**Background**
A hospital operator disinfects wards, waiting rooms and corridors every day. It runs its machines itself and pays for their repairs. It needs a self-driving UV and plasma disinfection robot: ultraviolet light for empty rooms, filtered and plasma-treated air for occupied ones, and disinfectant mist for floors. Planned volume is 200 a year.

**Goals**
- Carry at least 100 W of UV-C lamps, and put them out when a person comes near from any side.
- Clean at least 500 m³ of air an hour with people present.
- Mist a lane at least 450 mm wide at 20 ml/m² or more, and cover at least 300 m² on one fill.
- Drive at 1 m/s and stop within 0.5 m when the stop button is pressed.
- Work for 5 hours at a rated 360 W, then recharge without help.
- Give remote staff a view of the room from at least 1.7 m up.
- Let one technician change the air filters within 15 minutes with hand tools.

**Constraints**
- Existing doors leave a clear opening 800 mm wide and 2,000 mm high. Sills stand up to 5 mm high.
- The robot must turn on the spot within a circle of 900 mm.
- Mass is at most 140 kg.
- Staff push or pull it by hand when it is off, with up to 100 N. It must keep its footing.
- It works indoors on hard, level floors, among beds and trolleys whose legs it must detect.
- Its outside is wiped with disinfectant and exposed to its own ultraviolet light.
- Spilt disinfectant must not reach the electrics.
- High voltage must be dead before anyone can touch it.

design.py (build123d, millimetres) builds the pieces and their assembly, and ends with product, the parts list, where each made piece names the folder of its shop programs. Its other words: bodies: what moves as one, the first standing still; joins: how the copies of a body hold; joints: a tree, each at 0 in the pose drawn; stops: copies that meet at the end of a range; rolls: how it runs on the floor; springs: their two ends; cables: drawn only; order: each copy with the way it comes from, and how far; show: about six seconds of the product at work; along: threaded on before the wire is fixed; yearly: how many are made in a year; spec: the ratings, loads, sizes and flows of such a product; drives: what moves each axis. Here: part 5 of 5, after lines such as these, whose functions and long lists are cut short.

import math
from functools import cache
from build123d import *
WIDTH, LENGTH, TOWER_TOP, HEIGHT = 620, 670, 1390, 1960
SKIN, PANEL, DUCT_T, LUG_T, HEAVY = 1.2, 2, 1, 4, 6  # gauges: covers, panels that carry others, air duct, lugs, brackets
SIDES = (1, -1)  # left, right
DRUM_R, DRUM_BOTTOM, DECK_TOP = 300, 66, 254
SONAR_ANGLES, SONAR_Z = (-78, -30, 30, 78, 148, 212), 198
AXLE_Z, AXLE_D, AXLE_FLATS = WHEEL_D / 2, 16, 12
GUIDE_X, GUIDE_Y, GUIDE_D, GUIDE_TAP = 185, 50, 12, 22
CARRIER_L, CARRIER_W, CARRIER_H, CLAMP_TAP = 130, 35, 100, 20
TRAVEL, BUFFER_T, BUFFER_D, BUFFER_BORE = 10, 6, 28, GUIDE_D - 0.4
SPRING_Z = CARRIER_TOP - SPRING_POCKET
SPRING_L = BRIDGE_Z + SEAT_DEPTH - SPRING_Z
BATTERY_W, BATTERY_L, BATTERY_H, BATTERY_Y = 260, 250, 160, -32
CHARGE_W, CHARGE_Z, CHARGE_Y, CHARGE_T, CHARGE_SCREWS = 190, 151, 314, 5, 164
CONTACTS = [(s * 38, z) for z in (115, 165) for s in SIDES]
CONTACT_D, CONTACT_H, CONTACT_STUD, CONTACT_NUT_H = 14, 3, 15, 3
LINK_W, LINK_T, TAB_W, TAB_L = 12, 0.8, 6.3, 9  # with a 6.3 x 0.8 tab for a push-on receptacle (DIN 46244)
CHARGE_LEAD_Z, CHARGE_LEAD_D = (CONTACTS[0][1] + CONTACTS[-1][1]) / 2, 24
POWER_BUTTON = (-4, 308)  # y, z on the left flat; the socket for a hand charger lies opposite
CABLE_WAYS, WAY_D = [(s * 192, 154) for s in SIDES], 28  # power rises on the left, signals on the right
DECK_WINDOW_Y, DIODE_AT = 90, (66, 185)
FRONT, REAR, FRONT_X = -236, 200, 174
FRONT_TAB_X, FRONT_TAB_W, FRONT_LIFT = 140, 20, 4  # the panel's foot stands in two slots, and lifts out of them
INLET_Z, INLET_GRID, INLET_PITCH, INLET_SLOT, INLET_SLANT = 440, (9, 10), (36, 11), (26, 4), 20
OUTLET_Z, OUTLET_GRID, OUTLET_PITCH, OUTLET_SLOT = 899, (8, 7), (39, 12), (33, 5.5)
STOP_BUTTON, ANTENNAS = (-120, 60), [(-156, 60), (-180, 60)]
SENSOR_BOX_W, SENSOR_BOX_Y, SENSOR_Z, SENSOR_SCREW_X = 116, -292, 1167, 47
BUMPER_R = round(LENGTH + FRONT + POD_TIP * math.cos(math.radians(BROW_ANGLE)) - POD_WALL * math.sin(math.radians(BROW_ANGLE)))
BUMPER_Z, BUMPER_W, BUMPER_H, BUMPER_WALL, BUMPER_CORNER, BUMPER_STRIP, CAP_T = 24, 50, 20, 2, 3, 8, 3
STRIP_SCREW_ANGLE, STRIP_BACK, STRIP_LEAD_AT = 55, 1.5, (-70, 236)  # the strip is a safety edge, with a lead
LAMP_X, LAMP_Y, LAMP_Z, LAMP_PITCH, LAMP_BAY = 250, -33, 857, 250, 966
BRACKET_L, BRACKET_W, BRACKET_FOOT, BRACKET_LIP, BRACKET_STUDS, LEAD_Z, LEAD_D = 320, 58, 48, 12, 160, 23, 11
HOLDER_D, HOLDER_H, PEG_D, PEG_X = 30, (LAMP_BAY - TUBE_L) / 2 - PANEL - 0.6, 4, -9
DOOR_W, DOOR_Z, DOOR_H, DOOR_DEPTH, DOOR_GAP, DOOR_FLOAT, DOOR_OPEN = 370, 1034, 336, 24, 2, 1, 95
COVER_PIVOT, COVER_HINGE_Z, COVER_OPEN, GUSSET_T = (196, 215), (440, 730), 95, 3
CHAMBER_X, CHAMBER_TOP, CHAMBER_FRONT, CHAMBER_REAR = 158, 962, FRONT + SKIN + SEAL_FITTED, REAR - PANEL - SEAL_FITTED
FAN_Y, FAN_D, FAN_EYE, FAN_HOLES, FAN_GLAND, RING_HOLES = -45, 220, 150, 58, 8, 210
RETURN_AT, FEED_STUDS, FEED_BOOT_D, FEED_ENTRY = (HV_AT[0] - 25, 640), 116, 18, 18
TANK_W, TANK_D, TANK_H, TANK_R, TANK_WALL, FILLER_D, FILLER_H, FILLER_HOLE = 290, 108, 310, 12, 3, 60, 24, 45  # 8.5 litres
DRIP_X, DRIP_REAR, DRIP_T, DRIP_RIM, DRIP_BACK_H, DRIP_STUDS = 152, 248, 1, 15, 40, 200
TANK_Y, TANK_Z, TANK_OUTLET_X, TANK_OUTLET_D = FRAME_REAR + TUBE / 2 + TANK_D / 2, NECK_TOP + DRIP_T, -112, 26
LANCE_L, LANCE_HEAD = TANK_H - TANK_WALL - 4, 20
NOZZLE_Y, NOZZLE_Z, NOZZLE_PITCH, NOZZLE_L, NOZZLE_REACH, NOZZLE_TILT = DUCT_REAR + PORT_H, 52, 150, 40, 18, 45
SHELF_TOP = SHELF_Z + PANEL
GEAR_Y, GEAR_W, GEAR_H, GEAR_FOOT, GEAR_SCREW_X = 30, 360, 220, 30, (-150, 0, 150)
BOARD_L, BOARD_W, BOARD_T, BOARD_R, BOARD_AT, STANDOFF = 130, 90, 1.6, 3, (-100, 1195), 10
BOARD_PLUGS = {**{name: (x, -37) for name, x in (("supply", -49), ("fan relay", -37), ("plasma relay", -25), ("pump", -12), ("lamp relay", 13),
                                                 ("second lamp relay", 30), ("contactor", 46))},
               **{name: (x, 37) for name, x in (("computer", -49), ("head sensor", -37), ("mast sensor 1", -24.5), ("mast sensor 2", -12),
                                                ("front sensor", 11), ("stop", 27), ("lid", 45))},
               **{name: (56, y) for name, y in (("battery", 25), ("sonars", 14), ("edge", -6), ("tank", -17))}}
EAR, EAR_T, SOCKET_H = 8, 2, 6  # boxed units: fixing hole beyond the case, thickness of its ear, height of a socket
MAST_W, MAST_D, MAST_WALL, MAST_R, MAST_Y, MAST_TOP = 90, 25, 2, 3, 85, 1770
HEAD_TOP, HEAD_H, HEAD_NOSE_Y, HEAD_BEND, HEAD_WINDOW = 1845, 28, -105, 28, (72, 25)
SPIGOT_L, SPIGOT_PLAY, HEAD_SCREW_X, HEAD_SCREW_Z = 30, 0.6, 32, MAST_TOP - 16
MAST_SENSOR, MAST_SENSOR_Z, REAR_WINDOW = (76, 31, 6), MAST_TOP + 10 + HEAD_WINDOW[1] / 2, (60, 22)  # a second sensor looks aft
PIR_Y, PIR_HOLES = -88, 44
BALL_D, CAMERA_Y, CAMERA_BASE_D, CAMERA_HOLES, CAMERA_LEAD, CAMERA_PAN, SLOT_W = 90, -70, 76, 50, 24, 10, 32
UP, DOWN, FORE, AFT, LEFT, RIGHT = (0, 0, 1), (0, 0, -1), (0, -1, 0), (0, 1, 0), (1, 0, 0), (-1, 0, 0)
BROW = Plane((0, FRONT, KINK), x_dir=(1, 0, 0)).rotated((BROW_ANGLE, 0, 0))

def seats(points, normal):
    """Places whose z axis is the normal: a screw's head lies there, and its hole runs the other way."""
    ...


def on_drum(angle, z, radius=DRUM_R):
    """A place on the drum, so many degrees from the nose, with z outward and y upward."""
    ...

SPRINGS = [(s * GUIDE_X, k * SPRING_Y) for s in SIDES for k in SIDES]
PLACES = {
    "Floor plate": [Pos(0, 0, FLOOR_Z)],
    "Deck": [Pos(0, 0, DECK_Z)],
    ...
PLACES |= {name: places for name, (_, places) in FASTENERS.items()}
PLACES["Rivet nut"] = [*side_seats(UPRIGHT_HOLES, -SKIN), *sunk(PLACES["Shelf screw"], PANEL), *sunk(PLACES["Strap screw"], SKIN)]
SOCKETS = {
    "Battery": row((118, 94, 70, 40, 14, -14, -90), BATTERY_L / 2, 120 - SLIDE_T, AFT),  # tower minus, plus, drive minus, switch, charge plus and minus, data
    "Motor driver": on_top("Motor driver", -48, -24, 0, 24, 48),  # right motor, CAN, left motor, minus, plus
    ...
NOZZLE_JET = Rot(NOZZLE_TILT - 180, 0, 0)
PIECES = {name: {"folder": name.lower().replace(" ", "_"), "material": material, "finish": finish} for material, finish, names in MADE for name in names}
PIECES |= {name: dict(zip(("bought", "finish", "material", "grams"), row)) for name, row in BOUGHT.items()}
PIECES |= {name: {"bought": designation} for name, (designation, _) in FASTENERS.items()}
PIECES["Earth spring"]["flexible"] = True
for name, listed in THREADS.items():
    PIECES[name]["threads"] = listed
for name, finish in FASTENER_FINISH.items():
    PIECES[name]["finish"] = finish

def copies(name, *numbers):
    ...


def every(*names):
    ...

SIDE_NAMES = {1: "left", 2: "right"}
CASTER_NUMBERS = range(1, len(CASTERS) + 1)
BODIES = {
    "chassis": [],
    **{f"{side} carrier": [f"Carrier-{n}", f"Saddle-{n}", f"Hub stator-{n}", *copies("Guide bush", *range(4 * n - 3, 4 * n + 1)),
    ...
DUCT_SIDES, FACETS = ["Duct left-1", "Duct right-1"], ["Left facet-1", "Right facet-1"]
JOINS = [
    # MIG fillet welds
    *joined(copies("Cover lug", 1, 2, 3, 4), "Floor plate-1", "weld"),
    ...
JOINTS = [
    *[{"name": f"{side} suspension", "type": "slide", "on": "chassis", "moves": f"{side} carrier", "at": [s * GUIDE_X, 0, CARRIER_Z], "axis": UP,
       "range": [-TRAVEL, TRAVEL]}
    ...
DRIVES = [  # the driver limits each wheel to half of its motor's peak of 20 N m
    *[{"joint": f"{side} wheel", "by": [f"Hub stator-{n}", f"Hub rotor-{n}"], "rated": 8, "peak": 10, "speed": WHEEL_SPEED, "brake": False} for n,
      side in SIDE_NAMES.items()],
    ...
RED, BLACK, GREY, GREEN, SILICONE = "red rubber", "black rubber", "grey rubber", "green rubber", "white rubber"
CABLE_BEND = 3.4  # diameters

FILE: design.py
def plug(name, k=0, copy=1):
    """The mouth of a unit's socket; z points out of it."""
    return PLACES[name][copy - 1] * SOCKETS[name][k] * Pos(0, 0, SOCKET_H)


def board(name):
    return PLACES["IO board"][0] * Pos(*BOARD_PLUGS[name], BOARD_T)


def mouth(point, way):
    return seats([point], way)[0]


def riser(side, lane, *heights):
    """Points up one of five lanes through the grommets in a rear corner."""
    x, y = CABLE_WAYS[SIDES.index(side)]
    angle = math.radians(72 * lane + 10)
    return [(x + side * 7.5 * math.cos(angle), y + 7.5 * math.sin(angle), z) for z in heights]


def cable(d, finish, start, *stops):
    """From one mouth to another in straight runs, with round bends.

    The stops before the last mouth are points, or so many millimetres straight out of the nearer mouth."""
    *stops, end = stops
    inner = [Vector(stop) if isinstance(stop, tuple) else ((end if k else start) * Pos(0, 0, stop)).position for k, stop in enumerate(stops)]

    def before(at, point):
        return (at * Pos(0, 0, Plane(at).to_local_coords(point).Z)).position

    points = [start.position]
    for point in [*[before(start, p) for p in inner[:1]], *inner, before(end, [start.position, *inner][-1]), end.position]:
        if (point - points[-1]).length > 0.1:
            points.append(point)
    ways = [(b - a).normalized() for a, b in zip(points, points[1:])]
    run = [(points[0], ways[0])]
    for corner, way, onward in zip(points[1:], ways, ways[1:]):
        back = CABLE_BEND * d * math.tan(math.radians(way.get_angle(onward)) / 2)
        run += [(corner - way * back, way), (corner + onward * back, onward)] * (back > 0.1)
    return {"d": d, "finish": finish, "through": [["chassis", [round(v, 2) for v in point], [round(v, 4) for v in way]] for point,
                                                  way in [*run, (points[-1], ways[-1])]]}


def motor_cable(s, side, socket):
    """Leaves the hollow axle, and rises in a bow that takes the suspension's travel."""
    axle, x = GUIDE_X - CARRIER_W / 2 - 2, BATTERY_W / 2 + 10
    lead = cable(7, BLACK, mouth((s * x, 105, 215), AFT), 25, plug("Motor driver", socket))
    lead["through"][:0] = [[f"{side} carrier", [s * axle, 0, AXLE_Z], [-s, 0, 0]], [f"{side} carrier", [s * x, 0, AXLE_Z + axle - x], UP]]
    return lead


def sonar_link(a, b):
    """Along the inside of the drum, from one sonar to the next toward the right."""
    first, turn = SONAR_ANGLES[a - 1], (SONAR_ANGLES[a - 1] - SONAR_ANGLES[b - 1]) % 360
    between = [tuple(on_drum(first - 11 - (turn - 22) * k / 4, SONAR_Z, DRUM_R - 13).position) for k in (1, 2, 3)]
    return cable(4, GREY, plug("Sonar", 1, a), 16, *between, 16, plug("Sonar", 0, b))


def lamp_lead(ballast, upper):
    s, k = SIDES[ballast > 2], SIDES[ballast % 2]
    y, z, x = LAMP_Y + 2 * k, LAMP_Z + (LAMP_BAY / 2 - LEAD_Z) * (1 if upper else -1), s * ((172 - 4 * k) if upper else 194)
    level_z = SHELF_TOP + (78 if upper else 56) + 5 * k
    holder = mouth((s * LAMP_X, LAMP_Y + k * (LAMP_PITCH - HOLDER_D) / 2, z), (0, -k, 0))
    return cable(3.5, SILICONE, plug("Ballast", 2 + upper, ballast), (x, y, level_z), (x, y, z), (s * LAMP_X, y, z), holder)


def charge_lead(s, *stops):
    """From the tab of a pole's link, through the grommet in the drum."""
    tab, y = CONTACTS[0][0] - LINK_W / 2 - TAB_L, CHARGE_Y - CONTACT_NUT_H - LINK_T / 2
    return cable(3.5, RED if s > 0 else BLACK, mouth((s * tab, y, CHARGE_LEAD_Z), (-s, 0, 0)), (s * 4, y, CHARGE_LEAD_Z), (s * 4, 272, CHARGE_LEAD_Z), *stops)


def slack(x):
    """A bight behind the pod, long enough to stand the front panel aside."""
    return [(x, -140, 1245), (x, -140, 1130), (x, -70, 1130), (x, -70, SHELF_TOP + GEAR_H + 11)]


def to_computer(d, start, socket, *stops):
    """From a unit on the front, over the gear plate, into one of the main computer's upper sockets."""
    end = plug("Main computer", socket)
    return cable(d, BLACK, start, *stops, *slack(end.position.X), end)


def mast_lead(n, x):
    """From the lower edge of a mast sensor, down the mast."""
    start, name = PLACES["Mast sensor"][n - 1] * Pos(0, -MAST_SENSOR[1] / 2, -MAST_SENSOR[2] / 2), f"mast sensor {n}"
    return cable(3, GREY, mouth(tuple(start.position + Vector(x, 0, 0)), DOWN), 8, (x, MAST_Y, HEAD_SCREW_Z - 20), (x, MAST_Y, 1275),
                 (x, MAST_Y + 6 * n, 1256 - 8 * n), (board(name).position.X, MAST_Y + 6 * n, board(name).position.Z), board(name))


# Rails
#   25.6 V: battery (80 Ah, 60 A; 360 W for 5 h take 88 % of it), switched on by the power button at its protection board, through the 60 A main fuse
#     drives 30 A peak: contactor, twin driver, 2 x 15 A peak in 6 mm2 cores
#     tower 16 A: fuse block, ways 1 to 6: fan and plasma 10 A, spare, lamps 10 A, 12 V converter 7.5 A, 5 V converter 2 A, IO board 3 A
#     charging 15 A: rear contacts or hand charger, through the charge diode and its 20 A fuse, so that the bare contacts are dead
#   12 V 10 A: converter; navigation computer with lidar and the driver's logic 2.5 A, main computer with display and USB units 2.5 A
#   5 V 10 A: converter; pan and tilt camera 1 A, which drives its own steppers and talks by Wi-Fi
#   5 V 1 A: regulator on the IO board; its controller, the sonars and the presence sensors
#   8 kV 3.5 mA: plasma supply, feed-through, cell terminal; back through the cell's earthing springs, the duct and a lead from a stud of its own
# Loads and inputs
#   hub motors, with Hall sensors and encoders in the same cable: twin driver, by CAN from the navigation computer; they hold by their current
#   the driver's logic is fed through the CAN cable: when the contactor drops it brakes at the rated torque, and with the robot off the wheels turn freely
#   fan: fan relay; plasma supply: fan and plasma relay in series; four ballasts, each with one lamp: two lamp relays in series, whose mirror contacts
#     the IO board reads before each start; pump, contactor and relay coils: switches on the IO board
#   stop button: its two contacts feed the contactor's coil, and the pump and relay coils, so that it drops them all without the controller
#   safety edge on the bumper: in the contactor's coil circuit; lid switch: in those of the plasma and fan relays
#   four presence sensors (pod, head, and fore and aft in the mast): their contacts lie in series in the coil circuit of both lamp relays
#   float switch in the tank: IO board, which stops the pump and reports it
#   six sonars and the battery's data: RS-485 on the IO board; lidar: navigation computer
#   display, microphones, face camera, stereo camera, loudspeaker, antennas, IO board and navigation computer: main computer
FAN_LEAD, HEAD_WAY, CORNER = mouth((0, FAN_Y, CHAMBER_TOP + FAN_GLAND), UP), HEAD_TOP - 19, (172, 142)
STRIP_LEAD = mouth((STRIP_LEAD_AT[0], math.sqrt((BUMPER_R - BUMPER_STRIP / 2) ** 2 - STRIP_LEAD_AT[0] ** 2), BUMPER_Z + BUMPER_H - 1), UP)
CABLES = [
    # battery and drives
    cable(6, RED, plug("Battery", 1), 20, plug("Main fuse", 0)),
    cable(6, RED, plug("Main fuse", 1), 58, plug("Contactor", 1)),
    cable(6, RED, plug("Contactor", 0), 26, plug("Motor driver", 4)),
    cable(6, BLACK, plug("Battery", 2), 26, plug("Motor driver", 3)),
    cable(3.5, GREY, plug("Battery", 3), (40, 116, 195), (40, 116, POWER_BUTTON[1]), plug("Power button")),
    charge_lead(1, (40, 240, 238), (DIODE_AT[0], 228, 238), plug("Charge diode")),
    cable(3.5, RED, plug("Charge diode", 1), 12, (14, 122, 232), plug("Battery", 4)),

    cable(5, BLACK, plug("Charge socket"), 37, (68, 42, 325), (68, 100, 300), (68, 100, 238), 20, plug("Charge diode", 2)),
    charge_lead(-1, (-14, 262, 232), (-14, 122, 232), plug("Battery", 5)),
    motor_cable(1, "left", 2), motor_cable(-1, "right", 0),
    cable(4, GREY, plug("Motor driver", 1), (-30, 110, 236), (-30, 110, 284), plug("Navigation computer", 1)),
    cable(4.5, GREY, plug("Lidar"), 10, (0, -166, 244), (0, 85, 244), plug("Navigation computer", 2)),
    *[sonar_link(n, n - 1) for n in range(len(SONAR_ANGLES), 1, -1)],
    # up the left corner
    cable(6, RED, plug("Main fuse", 2), 18, *riser(1, 0, 109, 1075), (170, 130, 1064), 35, plug("Fuse block", 6)),
    cable(6, BLACK, plug("Battery", 0), 22, *riser(1, 3, 195, 1036), (150, 140, 1052), 40, plug("Fuse block", 7)),
    cable(5, BLACK, plug("Navigation computer", 3), 95, *riser(1, 2, 284, 1130), (-88, 140, 1130), 50, plug("Converter 12 V", 2)),
    # up the right corner
    cable(3.5, GREY, plug("Contactor", 2), 28, (-150, 225, 150), *riser(-1, 1, 150, 1158), 62, board("contactor")),
    cable(3, GREY, STRIP_LEAD, 10.5, (*STRIP_LEAD_AT, 53.5), (*STRIP_LEAD_AT, 170), *riser(-1, 2, 170, 1189), 48, board("edge")),
    cable(4, GREY, plug("Battery", 6), 30, *riser(-1, 4, 195, 1220), 55, board("battery")),
    cable(4, GREY, plug("Sonar", 0, 6), 18, *riser(-1, 0, SONAR_Z, 1209), (-160, 150, 1209), 55, board("sonars")),
    cable(5, GREY, plug("Navigation computer", 0), 85, (-150, 149, 284), *riser(-1, 3, 284, 1112), (29, 150, 1112), plug("Main computer", 9)),
    # fuse block to relays, converters and board
    cable(4, BLACK, plug("Fuse block", 0), 38, plug("Relay", 1, 3)),
    cable(4, BLACK, plug("Relay", 3, 3), 28, plug("Relay", 1, 2)),
    cable(4, BLACK, plug("Fuse block", 2), 52, plug("Relay", 1, 4)),
    cable(4, BLACK, plug("Relay", 2, 4), 50, plug("Relay", 1, 1)),
    cable(4, BLACK, plug("Fuse block", 3), 60, plug("Converter 12 V")),
    cable(4, BLACK, plug("Fuse block", 4), 67, plug("Converter 5 V")),
    cable(4, BLACK, plug("Fuse block", 5), 32, board("supply")),
    *[cable(3, GREY, plug("Relay", 0, n), 12, board(name)) for n, name in enumerate(("lamp relay", "plasma relay", "fan relay", "second lamp relay"), 1)],
    cable(4, BLACK, plug("Converter 12 V", 1), 36, (46, 100, 1105), plug("Main computer", 8)),
    cable(3.5, GREY, board("computer"), 35, (20, 75, 1200), (63, 75, 1118), plug("Main computer", 7)),
    # air unit
    cable(5, BLACK, FAN_LEAD, (-CORNER[0], 151, 990), (-CORNER[0], 151, 1050), (39, 151, 1050), 22, plug("Relay", 2, 3)),
    cable(4, BLACK, plug("Plasma supply", 1), 90, (CORNER[0], 100, 793), (*CORNER, 793), (*CORNER, 1042), (5, 142, 1042), 20, plug("Relay", 2, 2)),
    cable(4, RED, plug("Plasma supply"), PLACES["Feed-through"][0] * mouth((-FEED_BOOT_D / 2, 0, FEED_ENTRY), RIGHT)),
    cable(3, GREEN, plug("Plasma supply", 2), 10, 10, PLACES["Return lug"][0] * mouth((0, 16, 2.5), AFT)),
    cable(3.5, GREY, plug("Lid switch"), 265, (-CORNER[0], 160, 730), (-CORNER[0], 160, 1250), 45, board("lid")),
    # tank and pump
    cable(4, BLACK, plug("Pump"), 25, (-164, 169, 825), (-164, 169, 1140), 75, board("pump")),
    cable(3, GREY, PLACES["Suction lance"][0] * mouth((-10, 0, 6), UP), 25, (-164, 161, 740), (-164, 161, 1178), 60, board("tank")),
    # lamps
    cable(4, BLACK, plug("Relay", 2, 1), 16, (-40, 88, 1042), (-194, 88, 1042), (-194, -10, 1084), plug("Ballast", 1, 4)),
    *[cable(4, BLACK, plug("Ballast", 0, n), 16, plug("Ballast", 1, n - 1)) for n in (4, 3, 2)],
    *[lamp_lead(n, upper) for n in (1, 2, 3, 4) for upper in (False, True)],
    # front panel
    to_computer(3.5, plug("Speaker"), 0, 150, (176, -207, 1120)),
    to_computer(4, plug("Stereo camera"), 1, 108, (168, -214, 1140), (120, -190, 1180)),
    to_computer(3, plug("Microphone array"), 2, 12, (66, -180, 1195)),
    to_computer(5.5, plug("Display"), 3, 30),
    to_computer(3, plug("Face camera"), 4, 25),
    cable(3.5, GREY, plug("Presence sensor"), (0, -200, SENSOR_Z), *slack(-111), (-111, 65, 1261), board("front sensor")),
    # top cover and mast
    cable(5, GREY, plug("Stop button"), 12, (-127, 85, 1310), (-127, 85, 1232), board("stop")),
    *[cable(3, BLACK, mouth((x, y, TOWER_TOP - 10), DOWN), 50 + 8 * k, (plug("Main computer", 5 + k).position.X, 12 - 8 * k, 1330 - 8 * k),
            (plug("Main computer", 5 + k).position.X, 12, 1258),
            plug("Main computer", 5 + k)) for k, (x, y) in enumerate(ANTENNAS)],
    cable(3, GREY, mouth((0, PIR_Y, HEAD_TOP - HEAD_H - PANEL), UP), (-8, -50, HEAD_WAY), (-8, MAST_Y, HEAD_WAY), (-8, MAST_Y, 1262), (-63, MAST_Y, 1232),
          board("head sensor")),
    mast_lead(1, 8), mast_lead(2, 16),
    cable(4, BLACK, mouth((0, CAMERA_Y + CAMERA_LEAD, HEAD_TOP), DOWN), (0, MAST_Y, HEAD_WAY), (0, MAST_Y, 1140), (-148, 100, 1140), 32,
          plug("Converter 5 V", 2)),
]

# Order of assembly

def put(what, way, travel):
    return [{"put": what, "from": list(way), "travel": travel}]


def lift(what, rise, way, travel):
    """Comes in from the side, and is lowered onto its place."""
    return [{"put": [what], "path": [[0, 0, rise], [travel * v for v in way]]}]


def place(copy):
    name, _, number = copy.rpartition("-")
    return PLACES[name][int(number) - 1]


def fit(name, *numbers, travel=None, sign=1):
    """Fasteners and like pieces go in along their own axis; those that share a direction go in one step."""
    steps = {}
    for copy in copies(name, *numbers):
        steps.setdefault(tuple(round(sign * v, 6) + 0 for v in place(copy).z_axis.direction), []).append(copy)
    return [step for way, some in steps.items() for step in put(some, way, travel or 30)]


def hose_step(name):
    return [{"put": [name], "in_place": "threaded"}]


def group(name, *steps):
    return [{"group": name, "steps": [step for some in steps for step in some]}]


def first(*what):
    return [{"put": list(what)}]


def drive_unit(n):
    s, pair, bushes = SIDES[n - 1], (2 * n - 1, 2 * n), copies("Guide bush", *range(4 * n - 3, 4 * n + 1))
    return group(f"drive {n}", first(f"Carrier-{n}"), put(bushes[::2], DOWN, 40), put(bushes[1::2], UP, 40), put(copies("Guide", *pair), UP, 130),
                 put(copies("Buffer", *pair), DOWN, 20), put(copies("Buffer", *[k + 4 for k in pair]), UP, 40),
                 put([f"Hub stator-{n}", f"Hub rotor-{n}", f"Tyre-{n}"], (s, 0, 0), 80), put([f"Saddle-{n}"], DOWN, 100), fit("Clamp screw", *pair, travel=120))


def side_wall(n):
    s, two, four = SIDES[n - 1], (2 * n - 1, 2 * n), range(4 * n - 3, 4 * n + 1)
    brackets = [step for k in two for step in group(f"bracket {k}", first(f"Lamp bracket-{k}"), fit("Bracket stud", 2 * k - 1, 2 * k, sign=-1, travel=70),
                                                    fit("Guard stud", 2 * k - 1, 2 * k, sign=-1),
                                                   fit("Lamp holder", 2 * k - 1, 2 * k, travel=60), fit("Holder screw", 2 * k - 1, 2 * k))
                + put([f"@bracket {k}"], (s, 0, 0), 30)]
    return group(f"side {n}", first(f"Side panel-{n}"), put([f"Reflector-{n}"], (s, 0, 0), 30), brackets, fit("Bracket nut", *four), fit("Lamp grommet", *two))


def facet(n):
    return group(f"facet {n}", first(FACETS[n - 1]), fit("Facet nut", *range(4 * n - 3, 4 * n + 1), travel=100), fit("Lap nut", *range(n + 4, 11, 2), travel=80))


def waist(n):
    return group(f"waist {n}", first(f"Waist plate-{n}"), fit("Lap nut", n, n + 2)) + put([f"@waist {n}"], AFT, 130)


def lamp_guard(n):
    s, four = SIDES[n - 1], range(4 * n - 3, 4 * n + 1)
    return group(f"guard {n}", first(f"Guard wire-{four[0]}"), put(copies("Guard hoop", *four), (-s, 0, 0), 100),
                 put(copies("Guard wire", *four[1:]), (s, 0, 0), 30),
                 put(copies("Guard foot", *four, *[k + 8 for k in four]), (-s, 0, 0), 30))


BROW_OUT, BROW_IN = tuple(BROW.z_dir), tuple(-BROW.z_dir)
ORDER = [
    # chassis
    *first("Floor plate-1"), *put(copies("Cover lug", 1, 2, 3, 4), UP, 40),
    *[step for n in CASTER_NUMBERS for step in put([f"Caster plate-{n}", f"Caster fork-{n}", f"Caster wheel-{n}"], DOWN, 40)], *fit("Caster screw", travel=80),
    *group("bumper", first("Bumper tube-1"), put(every("Bumper cheek", "Bumper rim"), UP, 50), put(["Bumper plate-1"], UP, 30),
           put(["Bumper strip-1"], AFT, 30), fit("Strip screw"), fit("Bumper cap")),
    *put(["@bumper"], DOWN, 80), *fit("Bumper screw", travel=80), *fit("Hose grommet", 1, 2),
    *group("nozzles", first("Floor nozzle-1"), *[put([copy], LEFT, 20) for copy in ("Nozzle link-1", "Floor nozzle-2", "Nozzle link-2", "Floor nozzle-3",
                                                                                   "Nozzle plug-1")]),
    *put(["@nozzles"], DOWN, 80), *fit("Nozzle screw"),
    *[step for n in SIDE_NAMES for step in drive_unit(n) + put([f"@drive {n}"], UP, 120)], *fit("Guide foot screw", travel=80), *put(copies("Spring"), UP, 100),
    *put(copies("Guide bridge"), UP, 40), *fit("Guide top screw", travel=50), *put(copies("Post"), UP, 200), *fit("Post foot screw", travel=80),
    *put(every("Battery slide", "Battery stop"), UP, 200), *fit("Battery stop screw", travel=200), *put(["Battery-1"], UP, 200),
    *group("tunnel", first("Battery guard-1"), put(["Battery pad-1"], DOWN, 180)), *put(["@tunnel"], UP, 200), *fit("Battery guard screw", travel=200),
    *group("power", first("Power tray-1"), fit("Tray nut"), put(every("Motor driver", "Contactor", "Main fuse"), UP, 80), fit("Tray unit screw", travel=80)),
    *put(["@power"], UP, 200), *fit("Tray screw", travel=200),
    *group("deck", first("Deck-1"), put(copies("Cover lug", 5, 6, 7, 8), DOWN, 40), put(copies("Cover lug", 12, 13), UP, 40),
           put([*copies("Deck grommet"), "Hose grommet-3"], UP, 20), put(copies("Neck post"), UP, 30), fit("Neck post screw"),
           put(["Navigation computer-1"], UP, 130), put(["Charge diode-1"], DOWN, 40), fit("Deck unit screw", travel=130),
           group("lidar", first("Lidar bracket-1"), put(["Lidar-1"], UP, 60), fit("Lidar screw")), put(["@lidar"], DOWN, 90),
           fit("Lidar bracket screw", travel=60)),
    *put(["@deck"], UP, 80), *fit("Post top screw", travel=140), *fit("Bridge screw", travel=140),
    # neck and frame
    *group("neck", first("Neck top-1"), put(["Neck front-1"], FORE, 100), put(["Neck left-1"], LEFT, 30), put(["Neck right-1"], RIGHT, 30),
           put([*copies("Cover lug", 14, 15), "Neck baffle-1"], DOWN, 130), fit("Neck top nut", travel=130),
           *[fit(name, travel=50) for name in ("Power button", "Power button nut", "Charge socket", "Charge socket nut")],
           put([*copies("Neck grommet"), "Hose grommet-4"], UP, 20),
           group("liner", first("Gap liner-1"), put(copies("Cover lug", 9, 10, 11), UP, 40)), put(["@liner"], DOWN, 90), fit("Liner screw")),
    *put(["@neck"], UP, 130), *group("drip tray", first("Drip tray-1"), put(["Drain tube-1"], DOWN, 30)), *put(["@drip tray"], UP, 330),
    *group("frame", first("Cross rail-2"), put(["Upright-2"], LEFT, 30), put(["Upright-4"], RIGHT, 30), put(["Cross rail-3", "Mast rail-2"], AFT, 40),
           put(copies("Side rail"), UP, 40),
           put(["Mast rail-1"], UP, 40), put(copies("Mast boss"), UP, 40), put(copies("Upright", 1, 3), FORE, 40), put(["Cross rail-1"], FORE, 40),
           put(copies("Sill"), DOWN, 30),
           put(every("Hinge lug", "Cable guide"), AFT, 120), fit("Rivet nut"), fit("Guide grommet"), fit("Pivot bush", 3, 4, 5, 6), fit("Hinge screw")),
    *put(["@frame"], UP, 30), *fit("Frame screw"),
    # air unit
    *group("duct", first("Duct back-1"), put(DUCT_SIDES, FORE, 40), fit("Seam rivet"), fit("Lid nut"), fit("Chamber nut"), fit("Duct stud", sign=-1),
           fit("Key peg", sign=-1),
           put(copies("Duct rail"), FORE, 320), fit("Rail rivet"), put(every("Plasma supply", "Feed-through", "Return lug"), LEFT, 30),
           put(["Lid switch-1"], RIGHT, 30), fit("Duct nut", *range(1, 8))),
    *put(["@duct"], FORE, 420), *fit("Duct foot screw"), *put(["Pump-1"], AFT, 200), *fit("Duct nut", *range(8, 12), travel=200),
    *hose_step("Pressure hose-1"),
    *group("chamber", first("Outlet chamber-1"), fit("Ring nut"), fit("Roof nut"), put(["Inlet ring-1"], UP, 130), fit("Ring screw", travel=130)),
    *lift("@chamber", 12, FORE, 520), *fit("Chamber screw"),
    *group("fan", first("Fan roof-1"), put(every("Fan motor", "Fan impeller"), DOWN, 30), fit("Fan screw")),
    *lift("@fan", 22, FORE, 520), *fit("Roof screw", travel=60),
    *put(every("Filter", "Carbon filter"), FORE, 420), *put(every("Plasma cell", "Plasma electrode", "Cell post", "Cell terminal", "Earth spring"), FORE, 420),
    *put(["Duct lid-1"], FORE, 120), *fit("Lid screw", travel=120),
    *group("mast", first("Mast foot-1"), put(["Mast-1"], UP, 30)), *put(["@mast"], UP, 30), *fit("Mast bolt", travel=50),
    # controls
    *group("controls", first("Shelf-1"), fit("Shelf nut"), put(copies("Ballast"), UP, 50), fit("Ballast screw", travel=50),
           group("gear", first("Gear plate-1"), fit("Gear nut"), fit("Standoff", sign=-1), put(["IO board-1"], AFT, 30), fit("Board screw"),
                 put(every("Main computer", "Fuse block", "Relay", "Converter 12 V", "Converter 5 V"), AFT, 60), fit("Gear unit screw", travel=60)),
           put(["@gear"], UP, 60), fit("Gear plate screw")),
    *lift("@controls", 6, AFT, 500), *fit("Shelf screw", travel=300),
    # rear: the panel hooks round the hinge lugs, and the tank goes in through it
    *group("rear", first("Rear panel-1"), put(every("Lock keeper", "Door strike"), FORE, 50), fit("Rear nut"), fit("Outlet nut", travel=50),
           fit("Keeper stud", sign=-1), put(["Latch keeper-1"], FORE, 50), fit("Keeper nut", travel=50),
           group("door", first("Door-1"), fit("Stay stud", sign=-1), put(["Lock barrel-1"], AFT, 40), put(["Lock nut-1"], FORE, 40),
                 fit("Pivot bush", 1, 2, sign=-1)),
           put(["@door"], AFT, 60), fit("Pivot screw"), put(["Lock cam-1"], FORE, 60), put(["Door stay-1"], DOWN, 40), fit("Stay nut"),
           put(["Rear outlet-1", "Cover pad-1"], AFT, 30), fit("Outlet screw"), put(["Handle-1"], AFT, 30), fit("Handle screw"),
           put(["Air seal-2"], FORE, 130)),
    {"put": ["@rear"], "path": [[0, 4, 0], [8, 0, 0], [0, 240, 0]]}, *fit("Sill screw"),
    *group("tank", first("Tank-1"), put(every("Tank outlet", "Tank cap"), UP, 50), put(["Suction lance-1"], UP, 340)),
    *lift("@tank", DRIP_RIM + 3, AFT, 260), *hose_step("Suction hose-1"),
    *group("strap", first("Tank strap-1"), put(["Strap liner-1"], UP, 40)), *put(["@strap"], AFT, 260), *fit("Strap screw", travel=260),
    *group("cover", first("Tank cover-1"), put(copies("Hinge gusset"), FORE, 60), put(["Latch pocket-1"], FORE, 60),
           put(every("Latch case", "Latch slider"), FORE, 40), fit("Latch screw", travel=60)),
    *lift("@cover", 8, AFT, 200), *put(["Neck rear-1"], AFT, 180), *fit("Neck screw", travel=100),
    # sides, top and front
    *[step for n, s in enumerate(SIDES, 1) for step in side_wall(n) + put([f"@side {n}"], (s, 0, 0), 110)], *fit("Side screw", travel=110),
    *fit("Rear screw", travel=110), *fit("Cover stop screw", travel=110),
    *[step for n in SIDE_NAMES for step in facet(n) + put([f"@facet {n}"], FORE, 130)], *fit("Facet screw", travel=110),
    *group("top", first("Top cover-1"), fit("Top nut"), put(every("Stop button", "Antenna"), UP, 60), fit("Stop button nut", travel=90),
           fit("Antenna nut", travel=90)),
    *put(["@top"], UP, 480), *fit("Top screw", travel=110),
    *group("front", first("Front panel-1"), fit("Front stud", sign=-1), put(["Air seal-1"], AFT, 30), put(every("Speaker", "Stereo camera"), AFT, 40),
           fit("Front nut", travel=50), waist(1), waist(2), fit("Front screw", 1, 2, 3, 4),
           group("pod", first("Screen pod-1"), fit("Pod insert", travel=100), put(["Presence sensor-1"], AFT, 160), fit("Sensor screw"),
                 [{"put": ["Microphone array-1"], "path": [list(-BROW.z_dir * 8), [0, 150, 0]]}], put(["Face camera-1"], BROW_IN, 30),
                 put(every("Display", "Display panel", "Display gasket"), BROW_OUT, 40), put(["Display clamp-1"], BROW_IN, 30), fit("Display screw")),
           put(["@pod"], BROW_OUT, 120), fit("Pod screw")),
    *lift("@front", FRONT_LIFT, FORE, 200), *fit("Front screw", *range(5, 11), travel=100),
    # head, drum and lamps
    *group("head", first("Head top-1"), put(["Head skirt-1"], DOWN, 90), put(["Head spigot-1"], DOWN, 60), put(copies("Head tie"), DOWN, 60), fit("Spigot nut"),
           put(every("Camera base", "Pan stepper", "Camera ball", "Tilt stepper", "Camera eye"), UP, 30), fit("Camera screw", travel=50),
           put(["Mast sensor-2"], FORE, 260),
           group("head sensor", first("Head plate-1"), put(["Head sensor-1"], DOWN, 30), fit("Head sensor screw"), put(["Mast sensor-1"], AFT, 30)),
           put(["@head sensor"], DOWN, 100), fit("Head plate screw")),
    *put(["@head"], UP, 60), *fit("Head screw"),
    *group("front drum", first("Drum front-1"), fit("Sonar", 1, 2, 3, 4, sign=-1), fit("Sonar screw", *range(1, 9))), *put(["@front drum"], FORE, 330),
    *group("rear drum", first("Drum rear-1"), group("box", first("Charge box-1"), fit("Charge box nut")), put(["@box"], AFT, 40), fit("Drum grommet"),
           fit("Sonar", 5, 6, sign=-1), fit("Sonar screw", *range(9, 13)),
           group("contacts", first("Charge plate-1"), fit("Charge contact"), fit("Contact nut", 1, 2, 3, 4), put(copies("Contact link"), FORE, 30),
                 fit("Contact nut", 5, 6, 7, 8)),
           put(["@contacts"], AFT, 30), fit("Charge plate screw")),
    *put(["@rear drum"], AFT, 400), *fit("Drum screw"),
    *[{"put": [tube], "turn": {"at": list(at.position), "axis": UP, "angle": 90}, "from": LEFT if at.position.X > 0 else RIGHT, "travel": 90} for tube,
      at in zip(copies("UV tube"), PLACES["UV tube"])],
    *[step for n, s in enumerate(SIDES, 1) for step in lamp_guard(n) + put([f"@guard {n}"], (s, 0, 0), 110)], *fit("Guard nut", travel=110),
    *fit("Guard screw", travel=110),
]

product = {
    "name": "UV and plasma disinfection robot",
    "yearly": 200,
    "pieces": PIECES,
    "bodies": BODIES,
    "joins": JOINS,
    "joints": JOINTS,
    "drives": DRIVES,
    "stops": [*[{"joint": f"{side} suspension", "at": at, "between": [f"Carrier-{n}", f"Buffer-{2 * n + more}"]}
                for n, side in SIDE_NAMES.items() for at, more in ((-TRAVEL, 0), (TRAVEL, 4))],
              {"joint": "door", "at": 0, "between": ["Door-1", "Door strike-1"]},
              {"joint": "door", "at": DOOR_OPEN, "between": ["Door stay-1", "Rear panel-1"]},
              {"joint": "tank cover", "at": COVER_OPEN, "between": ["Hinge gusset-2", "Pivot bush-6"]}],
    "springs": [{"copy": copy, "from": ["chassis", [x, y, SPRING_Z + SPRING_L]], "to": ["left carrier" if x > 0 else "right carrier", [x, y, SPRING_Z]]}
                for copy, (x, y) in zip(copies("Spring"), SPRINGS)],
    "rolls": {"along": FORE, "wheels": [*[[f"{side} wheel", f"Tyre-{n}"] for n, side in SIDE_NAMES.items()],
                                        *[[f"caster wheel {n}", f"Caster wheel-{n}"] for n in CASTER_NUMBERS]]},
    "cables": CABLES,
    "order": ORDER,
    "show": [
        {"move": {"roll": 600, "camera pan": -100, "fan": 1080}, "seconds": 2},
        {"move": {"camera pan": 100, "camera tilt": 45, "fan": 2160}, "light": True, "seconds": 2},
        {"move": {"roll": 1200, "camera pan": 0, "camera tilt": 0, "fan": 3240}, "light": True, "seconds": 2},
    ],
    "spec": {"size": [LENGTH, WIDTH, HEIGHT], "grams": 120000, "volts": 25.6, "watts": 360, "run_hours": 5,
             "loads": [{"on": "Handle-1", "newtons": 100, "way": FORE}],  # pushed by hand when it is off
             "flows": [{"of": "air", "bar": 0.003, "in": [0, FRONT + 10, INLET_Z], "out": [0, FRONT + 10, OUTLET_Z], "bore": 4},
                       {"of": "water", "bar": 3, "in": [TANK_OUTLET_X, TANK_Y, TANK_Z + TANK_H - LANCE_L + 4], "bore": 1.5,
                        "out": list((PLACES["Floor nozzle"][-1] * NOZZLE_JET * Pos(0, 0, NOZZLE_REACH - 2)).position)}]},
}
